**Bench vacuum manifold for solid-phase extraction, 12 positions**

**Who and why**
- Food, water and drug laboratories clean up samples by drawing them through small cartridges. One at a time is too slow.
- They need a see-through vacuum vessel with a lift-off lid that carries twelve cartridges, and a rack inside that holds a tube under each.

**Must fit**
- Above: cartridges and stopcocks with male Luer tips. Below: needles with female Luer hubs (6 % taper, ISO 80369-7). Largest cartridge: 26 mm across.
- Tubes 13 x 75 and 13 x 100 mm, mouth 11 mm. Each outlet ends inside its tube.
- Vacuum hose of 8 mm bore; pump of 25 L/min.

**Targets**
- Sample passage at least 1.8 mm wide.
- Working vacuum 10 to 35 kPa, shown on the unit; must withstand 60 kPa.
- Vacuum set and released by finger and thumb: at most a quarter turn and 300 N·mm, and the setting stays put.
- 80 mL spilled inside must not reach the pump.
- With the lid set down on the bench, its outlets hang at least 40 mm clear.
- Stored size within 330 x 160 x 225 mm; mass at most 4 kg.

**Environment**
- 15 to 40 °C.
- Water, ethanol, methanol, acetonitrile, ethyl acetate, hexane, dichloromethane; contact up to ten minutes.

**Business**
- 1,000 a year; works cost at most €150.
- We are a small laboratory-plastics maker with a partner glassworks. The tool budget covers one large tool and up to six small ones.

## Design

## What the vacuum does to a box

I rate the unit at 68 kPa (20 inches of mercury), a little over the 60 kPa asked. On a vessel of 197 x 98 mm the lid is then pressed down with 0.068 x 197 x 98 = 1,313 N. At 34 kPa it is half that, so vacuum can hold the lid and no latch is needed.

The long wall is the critical one. At the rim it spans 171 mm and is 9 mm thick. As a strip held at both ends it sees 0.068 x 171²/12 = 166 N·mm per mm, or 6 x 166/9² = 12 MPa. Sound annealed glass carries that for short periods, but scratches weaken it, so a proof test is needed. That test can't cover later scratches, and for lasting loads the usual design stress is only about 7 MPa. Before release the chamber's walls therefore need a clear film outside that holds the pieces, stops short of the lid's lip and the valve's seal, and is proven by breaking filmed chambers under vacuum; solvent drips may cloud it.

## Twelve places in 330 x 160 mm

| Choice | Option | Verdict |
|---|---|---|
| Layout | One row of twelve | 26 mm cartridges make the long wall about 305 mm; the same strip gives about 39 MPa. Out |
| | Ring of twelve in a round jar | Strong, but the pitch circle is at least 26/sin 15° = 100 mm, and the wall has no flat for a valve. Out |
| | Two rows of six | Short walls, flat ends. Chosen |
| Vessel | Acrylic box | Dichloromethane attacks it. Out |
| | Glass plates, cemented | The joints meet solvent. Out |
| | Pressed glass, one piece | Takes the one large tool. Chosen |
| Hose and valve | In the lid | The hose drags on the lid at every tube change. Out |
| | In the end wall | Lid lifts freely. Chosen |
| Luer tapers | Cut in the lid | One worn taper scraps a lid. Out |
| | Screwed-in fittings | Replaceable. Chosen |

Ports stand 29.5 mm apart in rows 36 mm apart, which leaves 3.5 mm between the largest cartridges. Making the walls 3 mm thicker outwards would add about 0.7 kg and break the mass limit.

## A lid that seals by its own load

The lid is 26 mm PP. Two ports 8.4 mm deep lie back to back with 9.2 mm between their floors, and the leg holes go 23 mm deep. Stiffness is ample: a strip over the 80 mm opening sags a few hundredths of a millimetre at 68 kPa, against 0.8 mm of squeeze in the gasket.

A groove 7 mm deep holds a 3 mm foam gasket and leaves a 4 mm lip round the glass. The lip locates the lid within 0.5 mm each way, and does so before the outlets reach the rims of 75 mm tubes; its 45° lead-in, only 1.5 mm deep for that reason, catches the glass from 2 mm aside. The lid's weight, about 7.5 N, starts the seal and the vacuum completes it.

Legs of 60 mm keep the outlets, which reach 15.5 mm below the lid, 44.5 mm off the bench.

## A sample path without threads

Each fitting ends in a spout that lands on the flat floor of its port while its hexagon is still 0.3 mm off the lid. The seal is therefore at the bore, and the sample meets no thread. The narrowest point of the passage is 2.1 mm, in the lower fitting.

## Two tube lengths under one lid

Three grooved posts carry two shelves on snap-in clips. The upper shelf guides the tubes; dimples in the lower one centre their bottoms. For 75 mm tubes the lower shelf sits on the third groove, and the outlets reach 2.6 mm into the tubes under vacuum. For 100 mm tubes it sits on the second, and they reach 9.6 mm. On the first groove the shelf would hit the valve stem's head.

Clips above the upper shelf let two 20 mm finger holes lift the whole rack. One corner of the base is cut away to pass the stem's head.

## Valve, gauge and bleed on one stem

A hollow stem passes through the end wall from inside. A body screwed on outside clamps a PTFE washer and an O-ring against the glass. The washer's boss sets the gap at 2.4 mm, which squeezes the 3 mm cord 20 %; because the wall leans, this runs from about 16 to 22 % round the ring. The valve stands 18 mm off centre, where the end wall is flat between its middle bead and its raised rim.

The stem's angle after tightening is arbitrary, so its cross holes open into a gallery round it. Only the body has to stand upright, for the gauge.

A needle valve would take several turns. Instead, a ring with a 3.5 mm hole turns over a matching hole in the body. The holes part after about 20°. Fully open at 10 kPa, air enters at about 129 m/s; 9.6 mm² x 129 m/s x 0.6 = 45 L/min. The stem's cross holes, in series, take a little off, but the pump draws only 25 L/min, so low settings should be reached.

The ring sits on a cone, pressed on by a rubber ring under the nut, so wear and heat are taken up. A plain cylinder would loosen or bind.

## Where the tool money goes

The glass press takes the large tool. Moulds go to the four pieces needed 9,000 to 12,000 times a year; a steel-rule die cuts the gasket. The rest is cut from stock, which serves the cost aim.

| Piece | Material | Process | What it asks of the shape |
|---|---|---|---|
| Chamber | Soda-lime glass | Pressed, annealed, rim ground, hole drilled | Draft 0.5° outside, 1° inside; rounded corners |
| Lid | PP | Milled from plate | Groove corners that a cutter can follow |
| Gasket | Closed-cell PE foam | Die cut | One thickness |
| Legs, posts | PP | Turned from ground rod | Rod diameter kept; thread reliefs |
| Base, shelves | PP | Routed from 6.35 mm sheet | Profiles and holes in flat plate |
| Luer fittings | Medical PP | Injection moulded | Thin walls, tapered bores |
| Plugs | HDPE | Injection moulded | Hollow core |
| Clips | PP | Injection moulded | Flat, 1.4 mm |
| Stem, body, nut | PP | Turned; stem and body cross-drilled | Cross holes clear of threads |
| Bleed ring, seal washer | PTFE | Turned; ring cross-drilled | Faced or bored seats |

Bought: FKM O-rings 18 x 3 and 17 x 2.5, and a 40 mm vacuum gauge with R1/8 thread.

## Order of assembly

1. Pass the stem through the glass; add O-ring and washer.
2. Hold the body upright and tighten with a socket on the stem's head.
3. Add bleed ring, rubber ring and nut, then the gauge; tape the threads of nut and gauge.
4. Screw the posts into the base; add clips and shelves from below upwards. Lower the rack in.
5. Fit the lid with Luer fittings, gasket, legs and plugs. Lay it on and test for leaks.

## Check against the brief

| Target | Verdict |
|---|---|
| Twelve Luer positions, 26 mm cartridges | Met; 29.5 mm pitch. Both tapers are drawn at 6 %; the first mouldings must be gauged to ISO 80369-7 |
| Passage 1.8 mm | Met; 2.1 mm |
| Outlet inside every tube | Met at nominal sizes, narrowly: with lid and rack pushed to opposite corners, the lid's play (0.7 mm), the rack's play (1.5 mm) and the tube's lean with the play of the shelves (1.1 mm) add to 3.3 mm against 3.5 mm of room. With 1.25 mm of play each way in the lid's groove instead of 0.5 they would add to 4.4 mm, and a tip could touch a tube's rim. Only 0.2 mm is to spare, so the glassworks must hold the rim's outside, and the inside's place within it, to suit; to be measured on the first pressings. Outlets enter 100 mm tubes before the lip meets the glass, so they must still be steered in by eye |
| Hose 8 mm bore | Met; nipple 9.5 mm |
| 10 to 35 kPa, shown | Bleed sized for it, and the gauge's scale has steps of 2 kPa; to be tested with the pump |
| Withstand 60 kPa | About 12 MPa in the glass at 68 kPa; to be proof-tested |
| Quarter turn | Met; about 20° |
| 300 N·mm, setting stays | Estimated 100 to 250 N·mm; to be tested |
| 80 mL spill | Met on a level bench; it stands about 12 mm deep round the rack base, and the wall hole starts 14 mm up |
| Outlets 40 mm clear | Met; 44.5 mm |
| 330 x 160 x 225 mm | Met; 297 x 143 x 201 mm, plugs in |
| 4 kg | Met; 3.5 kg |
| 15 to 40 °C, solvents | To be tested |
| 1,000 a year, tool budget | Met; one large tool, five small |
| €150 | Not costed; piece prices and assembly time must be added up before release. Stock-cut plates and turned parts, and few moulds, serve it |

One change isn't in the model yet: it has no film on the chamber. The need to hold the pieces of a broken chamber is therefore missed. Still to be worked out are the film's thickness and adhesive, how it follows the raised rims and the bead of the end walls, and its cut-out round the valve; the breaking trials must then prove it.

These points stay open:
- FKM swells in methanol and ethyl acetate. The wall O-ring lies behind the PTFE boss, and is a spare part. The fitted valve must be soaked for ten minutes in each; if it leaks, the ring has to be of FFKM.
- With the bleed shut, nothing holds the vacuum to 68 kPa. The buyer must tell us how deep the pump draws; if deeper, the unit needs a relief valve.
- Bleed air enters near the gauge's tapping; a hole right through the stem limits the error. It has to be measured against a second gauge on a port; if ours reads low, the gallery must be parted between gauge and bleed.

Trade-offs I accept:
- Spills stay in the chamber; the valve doesn't drain them.
- The bleed ring has no end stop.
- The upper shelf has only 1.5 mm of plastic outside its end holes.

design.py (build123d, millimetres) builds the pieces and their assembly, and ends with product, the parts list, where each made piece names the folder of its shop programs. Its other words: bodies: what moves as one, the first standing still; joins: how the copies of a body hold; joints: a tree, each at 0 in the pose drawn; holds_by: the pair that keeps a setting, or hand, or load; stops: copies that meet at the end of a range; order: each copy with the way it comes from, and how far; show: about six seconds of the product at work; bends: pressed aside as the other moves; yearly: how many are made in a year; spec: the ratings, loads, sizes and flows of such a product.

FILE: design.py
"""SPE vacuum manifold, 12 positions: glass chamber, ported lid, tube rack, and bleed valve with gauge."""
from collections import namedtuple
from math import cos, radians, sin, tan

from build123d import *


# Chamber
GLASS_L, GLASS_W, GLASS_H = 197, 98, 167
CORNER_R, EDGE_R = 7.5, 3
RECESS, RIM_W, RIM_SLOPE = 5, 9, 9  # ends and bottom lie back between two raised rims
SEAM_W, SEAM_H = 10, 1.5  # bead along the middle of the recess
ROOM_L, ROOM_W, ROOM_R, FLOOR_Z, FLOOR_R = 166, 74.5, 6, 12, 4  # at the floor
GLASS_DRAFT, ROOM_DRAFT = 0.5, 1  # pressed in one piece, it narrows from the rim down to leave die and plunger
ARRIS = 0.5  # bevel on both edges of the rim
VALVE_Y, VALVE_Z, WALL_HOLE = -18, 33, 13.5
WALL_X, END_REACH = GLASS_L / 2 - RECESS, (GLASS_L - ROOM_L) / 2
GLASS_LEAN, ROOM_LEAN = tan(radians(GLASS_DRAFT)), tan(radians(ROOM_DRAFT))

# Lid, gasket and legs
LID_L, LID_W, LID_T, LID_R, LID_EDGE_R = 245, 143, 26, 5, 3
WAIST_W, WAIST_L, EAR_GAP, WAIST_R = 129, 174, 202, 15  # the long sides lie back between the corner ears
GROOVE_OUT, GROOVE_IN, GROOVE_DEPTH = (198, 99, 3), (164, 73, 5), 7  # length, width, corner radius; the outer wall locates the lid
LEAD_DEPTH, LEAD_ANGLE = 1.5, 45  # lead-in of the outer wall, shallow so that the lid is located before the outlets reach 75 tubes
GASKET_T, GASKET_GRIP = 3, 0.5  # it is wider than its groove by the grip on each side
GASKET_SQUEEZE = 0.8  # drawn as at 34 kPa of vacuum; at rest the lid stands nearly so much higher
LID_Z = GLASS_H + GASKET_T - GASKET_SQUEEZE - GROOVE_DEPTH
LEG_D, LEG_L, LEG_X, LEG_Y = 11, 60, 112.5, 61
Stud = namedtuple("Stud", "d pitch neck relief length")
LEG_STUD, LEG_TAP, LEG_DRILL = Stud(8, 1.25, 6.2, 2, 19), 21, 23  # M8
BREAK = 0.5  # chamfer on turned edges

# Ports: Luer 6% tapers (ISO 80369-7), screwed into flat-bottomed 1/4-28 UNF ports in both faces of the lid.
# They are plugged for storage; stopcocks, cartridges and needles go on the tapers.
PORT_PITCH, ROW_GAP, PORT_COLUMNS = 29.5, 36, 6
PORTS = [((i - (PORT_COLUMNS - 1) / 2) * PORT_PITCH, side * ROW_GAP / 2) for side in (-1, 1) for i in range(PORT_COLUMNS)]
PORT_D, PORT_THREAD_PITCH, PORT_CORE, PORT_TAP, PORT_DEPTH = 6.35, 0.907, 5.5, 7, 8.4
PORT_BORE = 3  # runs smooth through both shanks and the lid
HEX_AF, HEX_GAP = 8, 0.3  # the hexagon stays off the lid, so that the spout seals on the port's floor
SHANK_L, SHANK_THREAD, SPOUT_ROOT, SPOUT_TIP = PORT_DEPTH + HEX_GAP, 5.9, 5, 4.4
LUER_TAPER, LUER_MOUTH, LUER_TIP, LUER_DEPTH = 0.06, 4.29, 3.96, 7.6
HUB_D, HUB_H, HUB_HEX = 6.2, 8.5, 2.5
LUG_SPAN, LUG_W, LUG_T = 7.78, 3, 1.1
MALE_L, MALE_HEX = 15.2, 3
MALE_BORE, MALE_THROAT = 2.4, 2.1  # at the tip, and where the core pins meet
PLUG_D, PLUG_T, PLUG_L, PLUG_IN = 8.4, 1.2, 5.5, 4
PLUG_PRESS, PLUG_CORE = 0.045, 2.2

# Rack
SHELF_L, SHELF_W, SHELF_CHAMFER, PLATE_T = 164, 72, 6, 6.35
BASE_BEVEL = 3  # under the base, clear of the floor's radius, so that the walls centre the rack
NOTCH_X, NOTCH_Y, NOTCH_R = 71, -5, 3.5  # one corner of the base is cut away, to pass the valve stem's head
TUBE_HOLE, FINGER_HOLE = 13.5, 20  # for 13 x 75 and 13 x 100 tubes
FINGERS = [(-PORT_PITCH, 0), (PORT_PITCH, 0)]
DIMPLE_R, DIMPLE_DEPTH = 6, 2
POST_D, POST_L, POST_HOLE = 10, 122, 10.5
POST_STUD = Stud(8, 1, 6.6, 1.6, 6)  # M8 x 1, as long as the base allows
POSTS = [(-70, 0), (2 * PORT_PITCH, -28), (2 * PORT_PITCH, 28)]  # the pair stands midway between two columns of tubes
SLOTS, SLOT_D, SLOT_W = (14, 32, 50, 66, 83, 93, 101, 115), 7.5, 1.6  # lower flanks, above the base; the seventh lies close over the tube shelf
DIMPLE_SLOT, TUBE_SLOT = SLOTS[2], SLOTS[5]  # for 75 tubes; for 100 tubes the dimple shelf takes the second, the lowest that clears the valve
LOCK_SLOT = SLOTS[6]  # clips close above the tube shelf let its finger holes lift the rack
CLIP_D, CLIP_T, CLIP_REACH = 12.5, 1.4, 17
CLIP_BORE, CLIP_MOUTH, CLIP_FLARE = SLOT_D - 0.2, 6.1, 9  # the jaws grip the groove's core
CLIP_SLIT_W, CLIP_SLIT_FROM, CLIP_SLIT_TO = 5.5, 5, 12.5  # frees the two arms
CLIP_NECK = 3  # the slit is narrow next to the bore, where it stops the post
BASE_TOP = FLOOR_Z + PLATE_T

# Valve, along its axis from the outside of the glass. It is of PP, which neither water nor methanol swells.
# PTFE tape seals and locks the threads of nut and gauge, and is not drawn
VALVE_D, BODY_L, RING_L, NUT_L, NUT_CONE, NUT_TIP_D = 28, 38, 12, 13.5, 3.5, 15
ORING_BORE, ORING_CORD, ORING_GAP = 18, 3, 2.4  # squeezed 20%; the washer's boss shields it from splashes
WASHER_T, WASHER_BORE = 1.4, 13
SEAT_D, SEAT_ANGLE, RING_GAP = 23, 15, 0.3  # the ring seals on a cone, and is free at both ends to follow heat and wear
CUSHION_BORE, CUSHION_CORD, CUSHION_GAP, CUSHION_ROOM = 17, 2.5, 2.15, 23.5  # an O-ring under the nut, squeezed 14%, presses it on
SEAT_PRESS = 0.06  # what the cushion ring's 60 N stretch the ring by
SPIGOT_L, SEAT_L = RING_L + 2 * RING_GAP, RING_L + RING_GAP - CUSHION_GAP
BLEED_D = 3.5
KNURL_TEETH, KNURL_W, KNURL_DEPTH = 60, 1.3, 0.15  # drawn straight
STEM_D, STEM_CORE, STEM_PITCH, BODY_THREAD = 12.7, 11.5, 1.27, 22  # 1/2-20 UNF for the body
NUT_D, NUT_CORE = 11.11, 9.9  # 7/16-20 UNF for the nut, small enough for the body to slide over it
HEAD_D, HEAD_L = 19, 10
HEAD_AF, HEAD_HEX = 16, 7  # a socket holds it while the body is tightened
NIPPLE_D, NIPPLE_L, NOSE_D, NOSE_L, NIPPLE_BORE = 9.5, 14, 6.5, 4, 4.5  # for hose of 8 bore
STEM_BORE, STEM_BORE_L = 6, 58  # open at the head, so that the stem may stand at any angle
BODY_AT = ORING_GAP + WASHER_T
RING_AT = BODY_AT + BODY_L + RING_GAP
NUT_AT = BODY_AT + BODY_L + SPIGOT_L
GAUGE_AT, BLEED_AT = 32, RING_AT + RING_L / 2
TIP_AT = NUT_AT + NUT_L + NIPPLE_L
VALVE_X = WALL_X - (GLASS_H - VALVE_Z - ORING_BORE / 4) * GLASS_LEAN  # the outside of the glass
HEAD_AT = ROOM_L / 2 + (VALVE_Z - 0.4 * HEAD_D - FLOOR_Z) * ROOM_LEAN - VALVE_X  # the inside of the glass
STEM_END = HEAD_AT - HEAD_L
STEM_THREADS = [(STEM_D, 0, BODY_AT + BODY_THREAD - 2 * STEM_PITCH), (NUT_D, NUT_AT - 2, NUT_AT + NUT_L)]

# Gauge, bought: nominal size 40, R1/8 taper pipe thread below; its works stay undrawn
GAUGE_D, CASE_D, GAUGE_DEPTH, BEZEL_L = 42, 41, 24, 10
GAUGE_C, GAUGE_SW, GAUGE_PROUD = 26, 12, 3.5  # dial's middle over the shoulder; across the flats; thread that shows
PIPE_D, PIPE_PITCH, PIPE_L = 9.73, 0.907, 10
DIAL_D, DIAL_T, DIAL_AT, DIAL_SUNK = 36.5, 0.5, 8.5, 6
WINDOW_D, WINDOW_T, WINDOW_AT = 38, 1, 4  # held under the bezel's lip
SCALE_ZERO, SCALE_SWEEP, SCALES = -45, 270, [(15.3, 60, 6), (12.8, 50, 5)]  # radius, steps, long steps: inches of mercury and bar
DIAL_SCREWS, DIAL_SCREW_D, DIAL_SCREW_L = [(-3.5, -10.5), (3.5, -10.5)], 1.6, 3
POINTER_L, POINTER_TAIL, POINTER_TIP, POINTER_AT, BOSS_D, ARBOR_D, STOP_PIN_D = 16.5, 9, 0.4, 2.5, 4.6, 1.2, 1
STOP_PIN = Rot(0, 0, SCALE_ZERO) * Pos(POINTER_L - 1, -(POINTER_TIP + STOP_PIN_D) / 2)

UP, DOWN = (Align.CENTER, Align.CENTER, Align.MIN), (Align.CENTER, Align.CENTER, Align.MAX)


def turned(*outline):
    """The round body of an outline of (diameter, z)."""
    with BuildPart() as body:
        with BuildSketch(Plane.XZ):
            Polygon(*[(d / 2, z) for d, z in outline], align=None)
        revolve(axis=Axis.Z)
    return body.part


def radial(z, radius, side=-1):
    """A drill's place on a valve piece; the piece's -x points up in the product."""
    return Locations(Plane((side * radius, 0, z), z_dir=(side, 0, 0)))


def make_glass_blank(height):
    foot, side = GLASS_H * GLASS_LEAN, GLASS_W / 2 - RIM_W
    low = GLASS_L / 2 - foot
    high = low + (height + 1) * GLASS_LEAN
    back = high - RECESS
    with BuildPart() as blank:
        with BuildSketch():
            Rectangle(2 * low, GLASS_W - 2 * foot)
        extrude(amount=height, taper=-GLASS_DRAFT)
        fillet(blank.edges().filter_by(Axis.Y).group_by(Axis.Z)[0], CORNER_R)
        long_sides = blank.faces().sort_by(SortBy.AREA)[-2:]
        fillet(long_sides.edges().filter_by_position(Axis.Z, 0, height - 1), EDGE_R)
        with BuildLine(Plane.XZ) as round_the_ends:
            FilletPolyline((high, height + 1), (low, 0), (-low, 0), (-high, height + 1), radius=CORNER_R)
        with BuildSketch(Plane.XY.offset(height + 1)):
            with BuildLine():
                Polyline((back, SEAM_W / 2), (back, side - RIM_SLOPE), (high + 1, side + RIM_SLOPE / RECESS), (high + 1, 0))
                RadiusArc((back, SEAM_W / 2), (back + SEAM_H, 0), (SEAM_W**2 / 4 + SEAM_H**2) / (2 * SEAM_H))
                mirror(about=Plane.XZ)
            make_face()
        sweep(path=round_the_ends.line, mode=Mode.SUBTRACT)
        with BuildSketch(Plane.XY.offset(FLOOR_Z)):
            RectangleRounded(ROOM_L, ROOM_W, ROOM_R)
        extrude(amount=height, taper=-ROOM_DRAFT, mode=Mode.SUBTRACT)
        fillet(blank.faces().filter_by(Plane.XY).sort_by_distance((0, 0, FLOOR_Z))[0].edges(), FLOOR_R)
        chamfer(blank.faces().sort_by(Axis.Z)[-1].edges(), ARRIS + height - GLASS_H)
    return blank.part


def make_chamber():
    with BuildPart() as chamber:
        add(make_glass_blank(GLASS_H))
        with Locations(Plane((WALL_X, VALVE_Y, VALVE_Z), z_dir=(1, 0, 0))):
            Hole(WALL_HOLE / 2, END_REACH)
    return chamber.part


def lid_outline():
    with BuildSketch() as outline:
        RectangleRounded(LID_L, LID_W, LID_R)
        for side in (-1, 1):
            ear, waist = side * LID_W / 2, side * WAIST_W / 2
            Polygon(*[(-EAR_GAP / 2, ear), (-WAIST_L / 2, waist), (WAIST_L / 2, waist), (EAR_GAP / 2, ear)][::side], align=None, mode=Mode.SUBTRACT)
        fillet(outline.vertices().filter_by_position(Axis.X, -EAR_GAP / 2 - 1, EAR_GAP / 2 + 1), WAIST_R)
    return outline.sketch


def make_lid():
    with BuildPart() as lid:
        extrude(lid_outline(), amount=LID_T, dir=(0, 0, 1))
        fillet(lid.edges().group_by(Axis.Z)[-1], LID_EDGE_R)
        with BuildSketch():
            RectangleRounded(*GROOVE_OUT)
            RectangleRounded(*GROOVE_IN, mode=Mode.SUBTRACT)
        extrude(amount=GROOVE_DEPTH, mode=Mode.SUBTRACT)
        land = lid.faces().group_by(Axis.Z)[0].sort_by_distance((LEG_X, LEG_Y, 0))[0]
        chamfer(land.inner_wires().edges(), LEAD_DEPTH * tan(radians(LEAD_ANGLE)), LEAD_DEPTH, reference=land)
        with Locations(*PORTS), Locations(-Plane.XY, Plane.XY.offset(LID_T)):
            CounterBoreHole(PORT_CORE / 2, PORT_D / 2, PORT_TAP, PORT_DEPTH)
        with Locations(*PORTS):
            Hole(PORT_BORE / 2)
        with Locations(-Plane.XY), GridLocations(2 * LEG_X, 2 * LEG_Y, 2, 2):
            CounterBoreHole((LEG_STUD.d - LEG_STUD.pitch) / 2, LEG_STUD.d / 2, LEG_TAP, LEG_DRILL)
    return lid.part


def make_gasket():
    with BuildPart() as gasket:
        with BuildSketch():
            RectangleRounded(*GROOVE_OUT)
            RectangleRounded(*GROOVE_IN, mode=Mode.SUBTRACT)
            offset(amount=GASKET_GRIP)
        extrude(amount=GASKET_T)
    return gasket.part


def stud_outline(stud):
    """A threaded stud with its relief, from the shoulder at z = 0 up to the axis."""
    d, pitch, neck, relief, length = stud
    lead = 0.7 * pitch
    return [(neck, 0), (neck, relief), (d, relief), (d, length - lead), (d - 2 * lead, length), (0, length)]


def make_leg():
    return turned((0, -LEG_L), (LEG_D - 2 * BREAK, -LEG_L), (LEG_D, BREAK - LEG_L), (LEG_D, 0), *stud_outline(LEG_STUD))


def shank_outline():
    """A fitting's thread and its sealing spout, from the hexagon at z = 0 up to the axis."""
    return [(PORT_D, 0), (PORT_D, SHANK_THREAD), (SPOUT_ROOT, SHANK_THREAD + BREAK), (SPOUT_TIP, SHANK_L), (0, SHANK_L)]


def make_female_luer():
    floor, shank = HUB_H - LUER_DEPTH, [(d, -z) for d, z in reversed(shank_outline())]
    with BuildPart() as fitting:
        add(turned(*shank, (HUB_D, 0), (HUB_D, HUB_H), (0, HUB_H)))
        with BuildSketch():
            RegularPolygon(HEX_AF / 2, 6, major_radius=False)
        extrude(amount=HUB_HEX)
        fillet(fitting.edges().filter_by(GeomType.CIRCLE).filter_by_position(Axis.Z, HUB_HEX - 0.1, HUB_HEX + 0.1), BREAK)
        with BuildSketch(Plane.XY.offset(HUB_H)):  # lock lugs
            Circle(LUG_SPAN / 2)
            Rectangle(LUG_SPAN + 1, LUG_W, mode=Mode.INTERSECT)
        extrude(amount=-LUG_T)
        under_lugs = fitting.edges().filter_by(GeomType.CIRCLE).filter_by_position(Axis.Z, HUB_H - LUG_T - 0.1, HUB_H - LUG_T + 0.1)
        fillet(under_lugs.group_by(SortBy.RADIUS)[0], BREAK / 2)
        add(turned((0, HUB_H), (0, -SHANK_L), (PORT_BORE, -SHANK_L), (PORT_BORE - 0.3, 0),
                   (LUER_MOUTH - LUER_TAPER * LUER_DEPTH, floor), (LUER_MOUTH, HUB_H)), mode=Mode.SUBTRACT)
    return fitting.part


def make_male_luer():
    root = LUER_TIP + LUER_TAPER * (MALE_L - MALE_HEX)
    with BuildPart() as fitting:
        add(turned((0, -MALE_L), (LUER_TIP, -MALE_L), (root, -MALE_HEX), (PORT_D, -MALE_HEX), *shank_outline()))
        with BuildSketch():
            RegularPolygon(HEX_AF / 2, 6, major_radius=False)
        extrude(amount=-MALE_HEX, taper=1)
        add(turned((0, SHANK_L), (0, -MALE_L), (MALE_BORE, -MALE_L), (MALE_THROAT, 0), (PORT_BORE, SHANK_L)), mode=Mode.SUBTRACT)
    return fitting.part


def make_port_plug():
    """z = 0 lies in the mouth of the fitting."""
    top = PLUG_L - PLUG_IN
    tip, root = (LUER_MOUTH + PLUG_PRESS + LUER_TAPER * z for z in (-PLUG_IN, top))
    with BuildPart() as plug:
        add(turned((0, top), (PLUG_CORE, top), (PLUG_CORE + 0.2, -PLUG_IN), (tip, -PLUG_IN), (root, top), (PLUG_D, top), (PLUG_D, top + PLUG_T), (0, top + PLUG_T)))
        fillet(plug.edges().group_by(Axis.Z)[-1], BREAK)
    return plug.part


def shelf_outline():
    with BuildSketch() as outline:
        Rectangle(SHELF_L, SHELF_W)
        chamfer(outline.vertices(), SHELF_CHAMFER)
    return outline.sketch


def base_outline():
    with BuildSketch() as outline:
        add(shelf_outline())
        with Locations((NOTCH_X, NOTCH_Y)):
            RectangleRounded(SHELF_W, SHELF_W, NOTCH_R, align=(Align.MIN, Align.MAX), mode=Mode.SUBTRACT)
    return outline.sketch


def plate(outline, post_hole):
    with BuildPart() as blank:
        with BuildSketch():
            add(outline)
            with Locations(*POSTS):
                Circle(post_hole / 2, mode=Mode.SUBTRACT)
        extrude(amount=PLATE_T)
    return blank.part


def make_rack_base():
    with BuildPart() as base:
        add(plate(base_outline(), POST_STUD.d))
        chamfer(base.faces().sort_by(Axis.Z)[0].outer_wire().edges(), BASE_BEVEL)
    return base.part


def make_dimple_shelf():
    with BuildPart() as shelf:
        add(plate(shelf_outline(), POST_HOLE))
        with Locations((0, 0, PLATE_T - DIMPLE_DEPTH + DIMPLE_R)), Locations(*PORTS):
            Sphere(DIMPLE_R, rotation=(90, 0, 0), mode=Mode.SUBTRACT)
    return shelf.part


def make_tube_shelf():
    with BuildPart() as shelf:
        add(plate(shelf_outline(), POST_HOLE))
        with Locations((0, 0, PLATE_T)), Locations(*PORTS):
            CounterSinkHole(TUBE_HOLE / 2, TUBE_HOLE / 2 + BREAK, counter_sink_angle=90)
        with Locations(*FINGERS):
            Hole(FINGER_HOLE / 2)
    return shelf.part


def make_post():
    slots = [point for z in SLOTS for point in ((POST_D, z), (SLOT_D, z), (SLOT_D, z + SLOT_W), (POST_D, z + SLOT_W))]
    stud = [(d, -z) for d, z in reversed(stud_outline(POST_STUD))]
    return turned(*stud, (POST_D, 0), *slots, (POST_D, POST_L - BREAK), (POST_D - 2 * BREAK, POST_L), (0, POST_L))


def make_clip():
    """The tab points along +x, the mouth along -x."""
    throat = (CLIP_BORE**2 - CLIP_MOUTH**2) ** 0.5 / 2 + 0.5
    with BuildPart() as clip:
        with BuildSketch():
            with Locations((CLIP_REACH / 2 - CLIP_D / 4, 0)):
                SlotOverall(CLIP_REACH + CLIP_D / 2, CLIP_D)
            with Locations(((CLIP_SLIT_FROM + CLIP_SLIT_TO) / 2, 0)):
                SlotOverall(CLIP_SLIT_TO - CLIP_SLIT_FROM, CLIP_SLIT_W, mode=Mode.SUBTRACT)
            Rectangle(CLIP_SLIT_FROM + CLIP_NECK, CLIP_NECK, align=(Align.MIN, Align.CENTER), mode=Mode.SUBTRACT)
            Circle(CLIP_BORE / 2, mode=Mode.SUBTRACT)
            jaw = [(0, CLIP_MOUTH / 2), (-throat, CLIP_MOUTH / 2), (-CLIP_D / 2, CLIP_FLARE / 2)]
            Polygon(*jaw, *[(x, -y) for x, y in reversed(jaw)], align=None, mode=Mode.SUBTRACT)
        extrude(amount=CLIP_T)
    return clip.part


def stem_outline():
    """The outside of the stem, from the nipple's tip to the head. Both threads run out into the waist."""
    (_, _, body_end), (_, nut_start, nut_end) = STEM_THREADS
    nut_lead, body_lead = (NUT_D - NIPPLE_D) / 2, (STEM_D - NIPPLE_D) / 2
    return [(NOSE_D, TIP_AT), (NIPPLE_D, TIP_AT - NOSE_L), (NIPPLE_D, nut_end), (NUT_D, nut_end - nut_lead), (NUT_D, nut_start), (NIPPLE_D, nut_start - 2 * nut_lead),
            (NIPPLE_D, body_end + body_lead), (STEM_D, body_end), (STEM_D, HEAD_AT), (HEAD_D, HEAD_AT), (HEAD_D, STEM_END + BREAK), (HEAD_D - 2 * BREAK, STEM_END)]


def make_valve_stem():
    bore_end = STEM_END + STEM_BORE_L
    with BuildPart() as stem:
        add(turned(*stem_outline(), (STEM_BORE, STEM_END), (STEM_BORE, bore_end), (NIPPLE_BORE, bore_end + 0.45), (NIPPLE_BORE, TIP_AT)))
        with BuildSketch(Plane.XY.offset(STEM_END)):
            Circle(HEAD_D)
            RegularPolygon(HEAD_AF / 2, 6, major_radius=False, mode=Mode.SUBTRACT)
        extrude(amount=HEAD_HEX, mode=Mode.SUBTRACT)
        for z, depth in ((GAUGE_AT, NIPPLE_D / 2), (BLEED_AT, NIPPLE_D)):  # the bleed's hole goes right through, so that its air hardly lifts the gauge
            with radial(z, NIPPLE_D / 2):
                Hole(BLEED_D / 2, depth)
    return stem.part


def make_seal_washer():
    """Its boss carries the O-ring against the vacuum, and lands on the glass when the ring is squeezed."""
    return turned((WASHER_BORE, 0), (ORING_BORE, 0), (ORING_BORE, ORING_GAP), (VALVE_D, ORING_GAP), (VALVE_D, BODY_AT), (WASHER_BORE, BODY_AT))


def make_o_ring():
    return Torus((ORING_BORE + ORING_CORD) / 2, ORING_CORD / 2)


def make_cushion_ring():
    return Torus((CUSHION_BORE + CUSHION_CORD) / 2, CUSHION_CORD / 2)


def seat_d(z):
    """The diameter of the spigot's cone, z from the bleed ring's inner end."""
    return SEAT_D - 2 * z * tan(radians(SEAT_ANGLE))


def body_outline():
    """The outside of the body, from the spigot's end to the washer."""
    return [(seat_d(RING_L + RING_GAP), BODY_L + SPIGOT_L), (seat_d(-RING_GAP), BODY_L), (VALVE_D - BREAK, BODY_L), (VALVE_D, BODY_L - BREAK / 2),
            (VALVE_D, BREAK / 2), (VALVE_D - BREAK, 0)]


def make_valve_body():
    """Past its thread, a gallery round the stem's waist leads to the gauge and the bleed."""
    with BuildPart() as body:
        add(turned(*body_outline(), (STEM_D, 0), (STEM_D, BODY_THREAD), (STEM_CORE, BODY_THREAD), (STEM_CORE, BODY_L + SPIGOT_L)))
        with radial(GAUGE_AT - BODY_AT, VALVE_D / 2):  # Rp1/8 for the gauge
            Hole(PIPE_D / 2, VALVE_D / 2)
        with radial(BLEED_AT - BODY_AT, VALVE_D / 2):
            Hole(BLEED_D / 2, VALVE_D / 2)
    return body.part


def make_bleed_ring():
    """The cushion ring lies in its recess and presses it on the cone, which seals it and keeps its setting."""
    with BuildPart() as ring:
        Cylinder(VALVE_D / 2, RING_L, align=UP)
        chamfer(ring.edges().filter_by(GeomType.CIRCLE), BREAK / 2)
        add(turned((0, RING_L), (0, 0), (SEAT_D - SEAT_PRESS, 0), (seat_d(SEAT_L) - SEAT_PRESS, SEAT_L), (CUSHION_ROOM, SEAT_L), (CUSHION_ROOM, RING_L)), mode=Mode.SUBTRACT)
        with BuildSketch(), PolarLocations(VALVE_D / 2, KNURL_TEETH):
            Polygon((-KNURL_DEPTH, 0), (0, -KNURL_W / 2), (KNURL_DEPTH, 0), (0, KNURL_W / 2), align=None)
        extrude(amount=RING_L, mode=Mode.SUBTRACT)
        with radial(RING_L / 2, VALVE_D / 2):
            Hole(BLEED_D / 2, VALVE_D / 2)
    return ring.part


def make_valve_nut():
    """It lands on the spigot's end, so that it locks the body and sets the cushion ring's squeeze."""
    return turned((NUT_D, 0), (VALVE_D - BREAK, 0), (VALVE_D, BREAK / 2), (VALVE_D, NUT_L - NUT_CONE), (NUT_TIP_D, NUT_L), (NUT_D, NUT_L))


def make_gauge_socket():
    with BuildPart() as socket:
        Box(GAUGE_SW, GAUGE_SW, GAUGE_C / 2, align=UP)
        chamfer(socket.edges().filter_by(Axis.Z), 0.8)
        with Locations((0, 0, GAUGE_C)):
            Cylinder(CASE_D / 2, GAUGE_DEPTH, rotation=(90, 0, 0), mode=Mode.SUBTRACT)
        Cylinder(PIPE_D / 2, PIPE_L, align=DOWN)
        chamfer(socket.edges().group_by(Axis.Z)[0], BREAK)
        Cylinder(1.5, PIPE_L, align=DOWN, mode=Mode.SUBTRACT)
    return socket.part


def make_gauge_case():
    """This and the gauge's further pieces have z = 0 in the dial's face."""
    back, seam = DIAL_SUNK - GAUGE_DEPTH, DIAL_SUNK - BEZEL_L
    with BuildPart() as case:
        add(turned((0, back), (CASE_D, back), (CASE_D, seam), (GAUGE_D, seam), (GAUGE_D, DIAL_SUNK), (DIAL_D, DIAL_SUNK), (DIAL_D, -DIAL_T), (0, -DIAL_T)))
        fillet(case.edges().group_by(Axis.Z)[0] + case.edges().group_by(Axis.Z)[-1].sort_by(SortBy.LENGTH)[-1:], 1.8)
        add(make_gauge_window(), mode=Mode.SUBTRACT)
        with Locations(*DIAL_SCREWS):
            Hole(DIAL_SCREW_D / 2, 2 * DIAL_SCREW_L)
    return case.part


def make_gauge_dial():
    with BuildPart() as dial:
        with BuildSketch():
            Circle(DIAL_D / 2)
            for radius, steps, major in SCALES:
                with PolarLocations(radius, steps + 1, SCALE_ZERO, SCALE_SWEEP, endpoint=True):
                    Rectangle(1.3, 0.25, mode=Mode.SUBTRACT)
                with PolarLocations(radius - 0.3, major + 1, SCALE_ZERO, SCALE_SWEEP, endpoint=True):
                    Rectangle(2, 0.5, mode=Mode.SUBTRACT)
            with Locations(*DIAL_SCREWS):
                Circle(DIAL_SCREW_D / 2, mode=Mode.SUBTRACT)
            with Locations(STOP_PIN):
                Circle(STOP_PIN_D / 2, mode=Mode.SUBTRACT)
        extrude(amount=-DIAL_T)
    return dial.part


def make_gauge_window():
    return turned((0, WINDOW_AT), (WINDOW_D, WINDOW_AT), (WINDOW_D, WINDOW_AT + WINDOW_T), (0, WINDOW_AT + WINDOW_T))


def make_gauge_screw():
    with BuildPart() as screw:
        Cylinder(1.7, 1.2, align=UP)
        fillet(screw.edges().group_by(Axis.Z)[-1], 1)
        Cylinder(DIAL_SCREW_D / 2, DIAL_SCREW_L, align=DOWN)
    return screw.part


def make_gauge_pin():
    """The pointer rests on it at zero."""
    return turned((0, -DIAL_T), (STOP_PIN_D, -DIAL_T), (STOP_PIN_D, POINTER_AT + 1), (0, POINTER_AT + 1))


def make_gauge_pointer():
    blade = [(-POINTER_TAIL, 1.3), (0, 0.9), (POINTER_L - 3, POINTER_TIP / 2), (POINTER_L, POINTER_TIP / 2)]
    with BuildPart() as pointer:
        with BuildSketch(Plane.XY.offset(POINTER_AT)):
            Polygon(*[(x, -y) for x, y in blade], *reversed(blade), align=None, rotation=SCALE_ZERO)
            Circle(BOSS_D / 2)
            Circle(ARBOR_D / 2, mode=Mode.SUBTRACT)
        extrude(amount=-DIAL_T)
    return pointer.part


def make_gauge_hub():
    top = POINTER_AT + DIAL_T
    return turned((0, 0), (ARBOR_D, 0), (ARBOR_D, POINTER_AT), (BOSS_D, POINTER_AT), (BOSS_D, top), (ARBOR_D, top), (0, top - DIAL_T))


ON_VALVE = Location((VALVE_X, VALVE_Y, VALVE_Z), (0, 90, 0))
GAUGE_X, GAUGE_Z = VALVE_X + GAUGE_AT, VALVE_Z + VALVE_D / 2 + GAUGE_PROUD
ON_DIAL = Location((GAUGE_X, VALVE_Y - DIAL_AT, GAUGE_Z + GAUGE_C), (90, 0, 0))
LEGS = [(i * LEG_X, j * LEG_Y) for i in (-1, 1) for j in (-1, 1)]
HUB_Z = LID_Z + LID_T + HEX_GAP
INWARD = (0, 90, -90)  # at the tube shelf the clips' tabs point to the rack's middle, between the tubes
CLIPS = [(*post, BASE_TOP + slot, turn) for slot, turns in ((DIMPLE_SLOT, (0, 180, 180)), (TUBE_SLOT, INWARD), (LOCK_SLOT, INWARD)) for post, turn in zip(POSTS, turns)]

if __name__ == "__main__":
    leg, female, male, plug, post, clip = make_leg(), make_female_luer(), make_male_luer(), make_port_plug(), make_post(), make_clip()
    assembly = Compound(children=[
        Location((0, 0, 0)) * make_chamber(),  # Chamber-1
        Location((0, 0, LID_Z)) * make_lid(),  # Lid-1
        Location((0, 0, LID_Z + GROOVE_DEPTH - GASKET_T)) * make_gasket(),  # Gasket-1
        *[Location((x, y, LID_Z)) * leg for x, y in LEGS],  # Leg
        *[Location((x, y, HUB_Z)) * female for x, y in PORTS],  # Female Luer
        *[Location((x, y, LID_Z - HEX_GAP)) * male for x, y in PORTS],  # Male Luer
        *[Location((x, y, HUB_Z + HUB_H)) * plug for x, y in PORTS],  # Port plug
        Location((0, 0, FLOOR_Z)) * make_rack_base(),  # Rack base-1
        *[Location((x, y, BASE_TOP)) * post for x, y in POSTS],  # Post
        *[Location((x, y, z), (0, 0, turn)) * clip for x, y, z, turn in CLIPS],  # Clip
        Location((0, 0, BASE_TOP + DIMPLE_SLOT + CLIP_T)) * make_dimple_shelf(),  # Dimple shelf-1
        Location((0, 0, BASE_TOP + TUBE_SLOT + CLIP_T)) * make_tube_shelf(),  # Tube shelf-1
        ON_VALVE * make_valve_stem(),  # Valve stem-1
        ON_VALVE * Location((0, 0, ORING_GAP / 2)) * make_o_ring(),  # O-ring-1
        ON_VALVE * make_seal_washer(),  # Seal washer-1
        ON_VALVE * Location((0, 0, BODY_AT)) * make_valve_body(),  # Valve body-1
        ON_VALVE * Location((0, 0, RING_AT)) * make_bleed_ring(),  # Bleed ring-1
        ON_VALVE * Location((0, 0, NUT_AT - CUSHION_GAP / 2)) * make_cushion_ring(),  # Cushion ring-1
        ON_VALVE * Location((0, 0, NUT_AT)) * make_valve_nut(),  # Valve nut-1
        Location((GAUGE_X, VALVE_Y, GAUGE_Z)) * make_gauge_socket(),  # Gauge socket-1
        ON_DIAL * make_gauge_case(),  # Gauge case-1
        ON_DIAL * make_gauge_dial(),  # Gauge dial-1
        ON_DIAL * make_gauge_window(),  # Gauge window-1
        *[ON_DIAL * Location(place) * make_gauge_screw() for place in DIAL_SCREWS],  # Gauge screw
        ON_DIAL * STOP_PIN * make_gauge_pin(),  # Gauge pin-1
        ON_DIAL * make_gauge_pointer(),  # Gauge pointer-1
        ON_DIAL * make_gauge_hub(),  # Gauge hub-1
    ])


def copies(name, count):
    return [f"{name}-{n + 1}" for n in range(count)]


def thread(male, d, pitch, start, end, at=(0, 0)):
    return {"male": male, "d": d, "pitch": pitch, "from": [*at, start], "to": [*at, end]}


def made(name, material, finish, **more):
    return {name: {"folder": name.lower().replace(" ", "_"), "material": material, "finish": finish, **more}}


def gauge(name, material, finish, grams, **more):
    return {f"Gauge {name}": {"bought": "pressure gauge 40, vacuum -1 to 0 bar, R1/8 below", "material": material, "finish": finish, "grams": grams, **more}}


def lift_off(name, on, moves, at, travel, axis=(0, 0, 1), **more):
    return {"name": name, "type": "slide", "on": on, "moves": moves, "at": list(at), "axis": list(axis), "range": [0, travel], "loose": True, **more}


def on_valve(along, up=0):
    return [VALVE_X + along, VALVE_Y, VALVE_Z + up]


def tab_way(n):
    turn = radians(CLIPS[n][3])
    return [round(cos(turn)), round(sin(turn)), 0]


def pull_clip(act, joint):
    n = LOOSE_CLIPS[joint]
    (clip, post), tab = CLIP_ON_POST[n], Vector(CLIPS[n][:3]) + Vector(tab_way(n)) * (CLIP_REACH - 2) + (0, 0, CLIP_T)
    return {"act": act, "joint": joint, "from": 0, "to": CLIP_PULL, "grip": clip, "at": list(tab), "hold": post, "by": [[clip, post]],
            "curve": [[0, 0], [1, 4], [2, 2.5], [3.5, -0.3], [5, 0], [CLIP_PULL, 0]], "source": "worked"}


VACUUM = 0.68  # bar: the limit of 20 inches of mercury
WHITE, NATURAL = "#f4f3f1 plastic", "#e9e7e2 plastic"
MOUTH_Z, SHELF_Z = HUB_Z + HUB_H, BASE_TOP + TUBE_SLOT + CLIP_T
FEMALES, MALES, PLUGS = (copies(name, len(PORTS)) for name in ("Female Luer", "Male Luer", "Port plug"))
POST_NAMES, CLIP_NAMES = copies("Post", len(POSTS)), copies("Clip", len(CLIPS))
CLIP_ON_POST = [[name, POST_NAMES[n % len(POSTS)]] for n, name in enumerate(CLIP_NAMES)]
GAUGE_PARTS = [f"Gauge {name}-1" for name in ("socket", "case", "dial", "window", "pin", "pointer", "hub")] + copies("Gauge screw", 2)
CLIP_PULL, TOP_CLIPS = 10, {"top clip 1": 6, "top clip 2": 7, "top clip 3": 8}
LOOSE_CLIPS = {"clip": 4, **TOP_CLIPS}
FAST_CLIPS = [n for n in range(len(CLIPS)) if n not in LOOSE_CLIPS.values()]
RACK_OUT = {"lid": 170, "rack": 160}
SHELF_FREE = RACK_OUT | dict.fromkeys(TOP_CLIPS, CLIP_PULL)
RING_RUBS = [["Bleed ring-1", "Valve body-1"], ["Bleed ring-1", "Cushion ring-1"]]
ABOVE, BELOW, OUTSIDE, INSIDE = [0, 0, 1], [0, 0, -1], [1, 0, 0], [-1, 0, 0]
CLIP_STEPS = [{"put": [name], "from": tab_way(n), "travel": CLIP_PULL} for n, name in enumerate(CLIP_NAMES)]

product = {
    "name": "SPE vacuum manifold, 12 positions",
    "yearly": 1000,
    "pieces": {
        **made("Chamber", "soda-lime glass", "clear"),
        **made("Lid", "PP", WHITE, threads=[thread(False, PORT_D, PORT_THREAD_PITCH, *ends, at) for at in PORTS for ends in ((0, PORT_TAP), (LID_T, LID_T - PORT_TAP))]
               + [thread(False, LEG_STUD.d, LEG_STUD.pitch, 0, LEG_TAP, at) for at in LEGS]),
        **made("Gasket", "foam", "white foam"),  # closed-cell polyethylene
        **made("Leg", "PP", WHITE, threads=[thread(True, LEG_STUD.d, LEG_STUD.pitch, LEG_STUD.relief, LEG_STUD.length)]),
        **made("Female Luer", "PP medical", "clear", threads=[thread(True, PORT_D, PORT_THREAD_PITCH, 0, -SHANK_THREAD)]),  # translucent
        **made("Male Luer", "PP medical", WHITE, threads=[thread(True, PORT_D, PORT_THREAD_PITCH, 0, SHANK_THREAD)]),
        **made("Port plug", "HDPE", "#ffc808 plastic"),
        **made("Rack base", "PP", WHITE, threads=[thread(False, POST_STUD.d, POST_STUD.pitch, 0, PLATE_T, at) for at in POSTS]),
        **made("Post", "PP", WHITE, threads=[thread(True, POST_STUD.d, POST_STUD.pitch, -POST_STUD.relief, -POST_STUD.length)]),
        **made("Clip", "PP", WHITE, flexible=True),
        **made("Dimple shelf", "PP", WHITE),
        **made("Tube shelf", "PP", WHITE),
        **made("Valve stem", "PP", WHITE, threads=[thread(True, d, STEM_PITCH, start, end) for d, start, end in STEM_THREADS]),
        "O-ring": {"bought": f"ORING {ORING_BORE}x{ORING_CORD}", "material": "rubber FKM", "finish": "black rubber"},
        **made("Seal washer", "PTFE", WHITE),
        **made("Valve body", "PP", NATURAL, threads=[thread(False, STEM_D, STEM_PITCH, 0, BODY_THREAD),
               {"male": False, "d": PIPE_D, "pitch": PIPE_PITCH, "from": [-VALVE_D / 2, 0, GAUGE_AT - BODY_AT], "to": [-STEM_CORE / 2, 0, GAUGE_AT - BODY_AT]}]),
        **made("Bleed ring", "PTFE", "white plastic"),
        "Cushion ring": {"bought": f"ORING {CUSHION_BORE}x{CUSHION_CORD}", "material": "rubber FKM", "finish": "black rubber"},
        **made("Valve nut", "PP", NATURAL, threads=[thread(False, NUT_D, STEM_PITCH, 0, NUT_L)]),
        **gauge("socket", "brass", "brass", 12, threads=[thread(True, PIPE_D, PIPE_PITCH, 0, -PIPE_L)]),
        **gauge("case", "mild steel S235", "black paint", 45, threads=[thread(False, DIAL_SCREW_D, 0.35, -DIAL_T, -2 * DIAL_SCREW_L, at) for at in DIAL_SCREWS]),
        **gauge("dial", "aluminium", "white paint", 1.5),
        **gauge("window", "PC", "clear", 1.2),
        **gauge("screw", "brass", "chrome", 0.12, threads=[thread(True, DIAL_SCREW_D, 0.35, 0, -DIAL_SCREW_L)]),
        **gauge("pin", "brass", "chrome", 0.02),
        **gauge("pointer", "aluminium", "black paint", 0.05),
        **gauge("hub", "brass", "chrome", 0.1),
    },
    "bodies": {
        "chamber": ["Chamber-1"],
        "ring": ["Bleed ring-1"],
        "pointer": ["Gauge pointer-1", "Gauge hub-1"],
        "lid": ["Lid-1", "Gasket-1", *copies("Leg", len(LEGS)), *FEMALES, *MALES],
        **{f"plug {n}": [name] for n, name in enumerate(PLUGS, 1)},
        # The dimple shelf and the other clips come off in the same way as these
        "rack": ["Rack base-1", *POST_NAMES, "Dimple shelf-1", *[CLIP_NAMES[n] for n in FAST_CLIPS]],
        "shelf": ["Tube shelf-1"],
        **{name: [CLIP_NAMES[n]] for name, n in LOOSE_CLIPS.items()},
    },
    "joins": [
        ["Gasket-1", "Lid-1", "press"],
        ["Gauge hub-1", "Gauge pointer-1", "press"],
        ["Gauge pin-1", "Gauge dial-1", "press"],
        *[[*CLIP_ON_POST[n], "snap"] for n in FAST_CLIPS],
        *[["Dimple shelf-1", name, "rests"] for name in CLIP_NAMES[:3]],
    ],
    "joints": [
        {"name": "bleed", "type": "hinge", "on": "chamber", "moves": "ring", "at": on_valve(BLEED_AT), "axis": OUTSIDE, "holds_by": ["Bleed ring-1", "Valve body-1"]},
        {"name": "pointer", "type": "hinge", "on": "chamber", "moves": "pointer", "at": list(ON_DIAL.position), "axis": [0, -1, 0],
         "range": [0, SCALE_SWEEP], "holds_by": "load"},
        lift_off("lid", "chamber", "lid", (0, 0, LID_Z), 170),
        *[lift_off(f"plug {n + 1}", "lid", f"plug {n + 1}", (*PORTS[n], MOUTH_Z), 15, holds_by=[PLUGS[n], FEMALES[n]]) for n in range(len(PORTS))],
        lift_off("rack", "chamber", "rack", (0, 0, FLOOR_Z), 160, after={"lid": 170}),
        lift_off("shelf", "rack", "shelf", (0, 0, SHELF_Z), 35, after=SHELF_FREE),
        # Pulled from their posts, the top clips lie on the shelf and go with it
        *[lift_off(name, "shelf", name, CLIPS[n][:3], CLIP_PULL, tab_way(n), after=RACK_OUT, holds_by=CLIP_ON_POST[n]) for name, n in TOP_CLIPS.items()],
        lift_off("clip", "rack", "clip", CLIPS[4][:3], CLIP_PULL, tab_way(4), after=SHELF_FREE | {"shelf": 35}, holds_by=CLIP_ON_POST[4]),
    ],
    "stops": [{"joint": "pointer", "at": 0, "between": ["Gauge pointer-1", "Gauge pin-1"]}],
    "bends": [CLIP_ON_POST[n] for n in LOOSE_CLIPS.values()],
    "order": [
        {"put": ["Chamber-1"]},
        {"put": ["Valve stem-1"], "path": [[-100, 0, 0], [0, 0, 160]]},
        {"group": "seal", "steps": [{"put": ["Seal washer-1"]}, {"put": ["O-ring-1"], "from": INSIDE, "travel": 10}]},
        {"put": ["@seal"], "from": OUTSIDE, "travel": 90},
        {"put": ["Valve body-1"], "from": OUTSIDE, "travel": 85},
        {"put": ["Bleed ring-1"], "from": OUTSIDE, "travel": 45},
        {"put": ["Cushion ring-1"], "from": OUTSIDE, "travel": 35},
        {"put": ["Valve nut-1"], "from": OUTSIDE, "travel": 35},
        {"put": GAUGE_PARTS, "from": ABOVE, "travel": 15},
        {"group": "rack", "steps": [
            {"put": ["Rack base-1"]}, {"put": POST_NAMES, "from": ABOVE, "travel": 15},
            *CLIP_STEPS[:3], {"put": ["Dimple shelf-1"], "from": ABOVE, "travel": 80},
            *CLIP_STEPS[3:6], {"put": ["Tube shelf-1"], "from": ABOVE, "travel": 35}, *CLIP_STEPS[6:]]},
        {"put": ["@rack"], "from": ABOVE, "travel": 165},
        {"group": "lid", "steps": [
            {"put": ["Lid-1"]}, {"put": FEMALES, "from": ABOVE, "travel": 20}, {"put": MALES, "from": BELOW, "travel": 20},
            {"put": ["Gasket-1"], "from": BELOW, "travel": 25}, {"put": copies("Leg", len(LEGS)), "from": BELOW, "travel": 25},
            {"put": PLUGS, "from": ABOVE, "travel": 10}]},
        {"put": ["@lid"], "from": ABOVE, "travel": 70},
    ],
    "show": [
        {"move": {"bleed": 90, "pointer": 90}, "seconds": 1.5},
        {"move": {"bleed": 0, "pointer": 0}, "seconds": 1},
        {"move": {"plug 6": 15}, "seconds": 0.5},
        {"move": {"lid": 170}, "seconds": 1.5},
        {"move": {"rack": 160}, "seconds": 1.5},
    ],
    "spec": {
        "size": [LID_L / 2 + VALVE_X + TIP_AT, LID_W, None],
        "grams": 3500,
        "mates": [["Female Luer-1", "luer female lock"], ["Male Luer-1", "luer male"], ["Lid-1", "1/4-28 port"], ["Tube shelf-1", "13x100 hole"]],
        # The sample wets the first three; spills reach the others
        "wetted": ["Lid-1", "Female Luer-1", "Male Luer-1", "Chamber-1", "Rack base-1", "Post-1", "Clip-1", "Dimple shelf-1", "Tube shelf-1",
                   "Valve stem-1", "Valve body-1", "Bleed ring-1", "Seal washer-1", "O-ring-1"],
        "meets": ["water", "ethanol", "methanol", "acetonitrile", "ethyl acetate", "hexane", "dichloromethane"],  # the solvents for ten minutes at most
        "range_c": [15, 40],
        "bar": -VACUUM,
        "loads": [{"on": "Lid-1", "newtons": round(VACUUM / 10 * GLASS_L * GLASS_W), "way": BELOW}, {"in": "Chamber-1", "bar": -VACUUM}],
        "flows": [
            {"of": "air", "bar": -VACUUM, "in": [0, 0, 130], "out": on_valve(TIP_AT - 1), "bore": 3.5},
            {"of": "air", "bar": -VACUUM, "in": on_valve(BLEED_AT, VALVE_D / 2 - 1), "out": on_valve(TIP_AT - 1), "open": {"bleed": 0}, "shut": {"bleed": 90}, "bore": 3},
            {"of": "water", "bar": -VACUUM, "in": [*PORTS[5], MOUTH_Z - PLUG_IN - 1], "out": [*PORTS[5], LID_Z - MALE_L + 1], "open": {"plug 6": 15}, "bore": 2},
        ],
        "acts": [
            {"act": "lift the lid", "joint": "lid", "from": 0, "to": 70, "grip": "Lid-1", "at": [-LID_L / 2, 0, LID_Z + 2], "hold": "Chamber-1", "by": [],
             "curve": [[0, 0], [1, 7.5], [70, 7.5]], "source": "worked"},
            {"act": "lift the rack out", "joint": "rack", "from": 0, "to": 160, "grip": "Tube shelf-1", "at": [PORT_PITCH - FINGER_HOLE / 2, 0, SHELF_Z + PLATE_T / 2], "hold": "Chamber-1", "by": [],
             "curve": [[0, 0], [1, 2], [160, 2]], "source": "worked"},
            pull_clip("pull a top clip", "top clip 1"),
            {"act": "lift the shelf off", "joint": "shelf", "from": 0, "to": 35, "grip": "Tube shelf-1", "at": [0, -SHELF_W / 2, SHELF_Z + PLATE_T / 2], "hold": "Rack base-1", "by": [],
             "curve": [[0, 0], [1, 0.5], [35, 0.5]], "source": "worked"},
            pull_clip("pull a shelf clip", "clip"),
            {"act": "tube from hole", "mate": "13x75 tube", "from": 0, "to": 45, "hold": "Tube shelf-1", "by": ["weight"], "curve": [[0, 0], [1, 0.15], [45, 0.15]], "source": "worked"},
            {"act": "luer slip", "mate": "needle with luer female hub", "from": 0, "to": 5.5, "hold": "Male Luer-1", "by": ["taper friction"], "curve": [[0, 0], [4.8, 0], [5.5, 25]], "source": "usual value"},
            {"act": "hose on barb", "mate": "vacuum hose, 8 bore", "from": 0, "to": NIPPLE_L, "hold": "Valve body-1", "by": ["stretch of the hose"],
             "curve": [[0, 0], [2, 0], [NOSE_L, 20], [NIPPLE_L, 45]], "source": "usual value"},
            {"act": "pull a port plug", "joint": "plug 6", "from": 0, "to": 15, "grip": PLUGS[5], "at": [*PORTS[5], MOUTH_Z + PLUG_L - PLUG_IN + PLUG_T / 2], "hold": "Lid-1",
             "by": [[PLUGS[5], FEMALES[5]]], "curve": [[0, 0], [0.05, 15], [0.7, 0], [15, 0]], "source": "worked"},
            {"act": "luer slip", "mate": "stopcock or cartridge with luer male tip", "from": 0, "to": 5.5, "hold": "Female Luer-6", "by": ["taper friction"],
             "curve": [[0, 0], [4.8, 0], [5.5, 25]], "source": "usual value"},
            {"act": "shut the bleed to set the vacuum", "joint": "bleed", "from": 0, "to": 90, "grip": "Bleed ring-1", "at": on_valve(BLEED_AT, VALVE_D / 2), "hold": "Valve body-1",
             "by": RING_RUBS, "curve": [[0, 0], [1, 150], [4, 130], [90, 130]], "source": "worked"},
            {"act": "open the bleed to vent", "joint": "bleed", "from": 90, "to": 0, "grip": "Bleed ring-1", "at": on_valve(BLEED_AT, VALVE_D / 2), "hold": "Valve body-1",
             "by": RING_RUBS, "curve": [[90, 0], [89, 150], [86, 130], [0, 130]], "source": "worked"},
        ],
    },
}
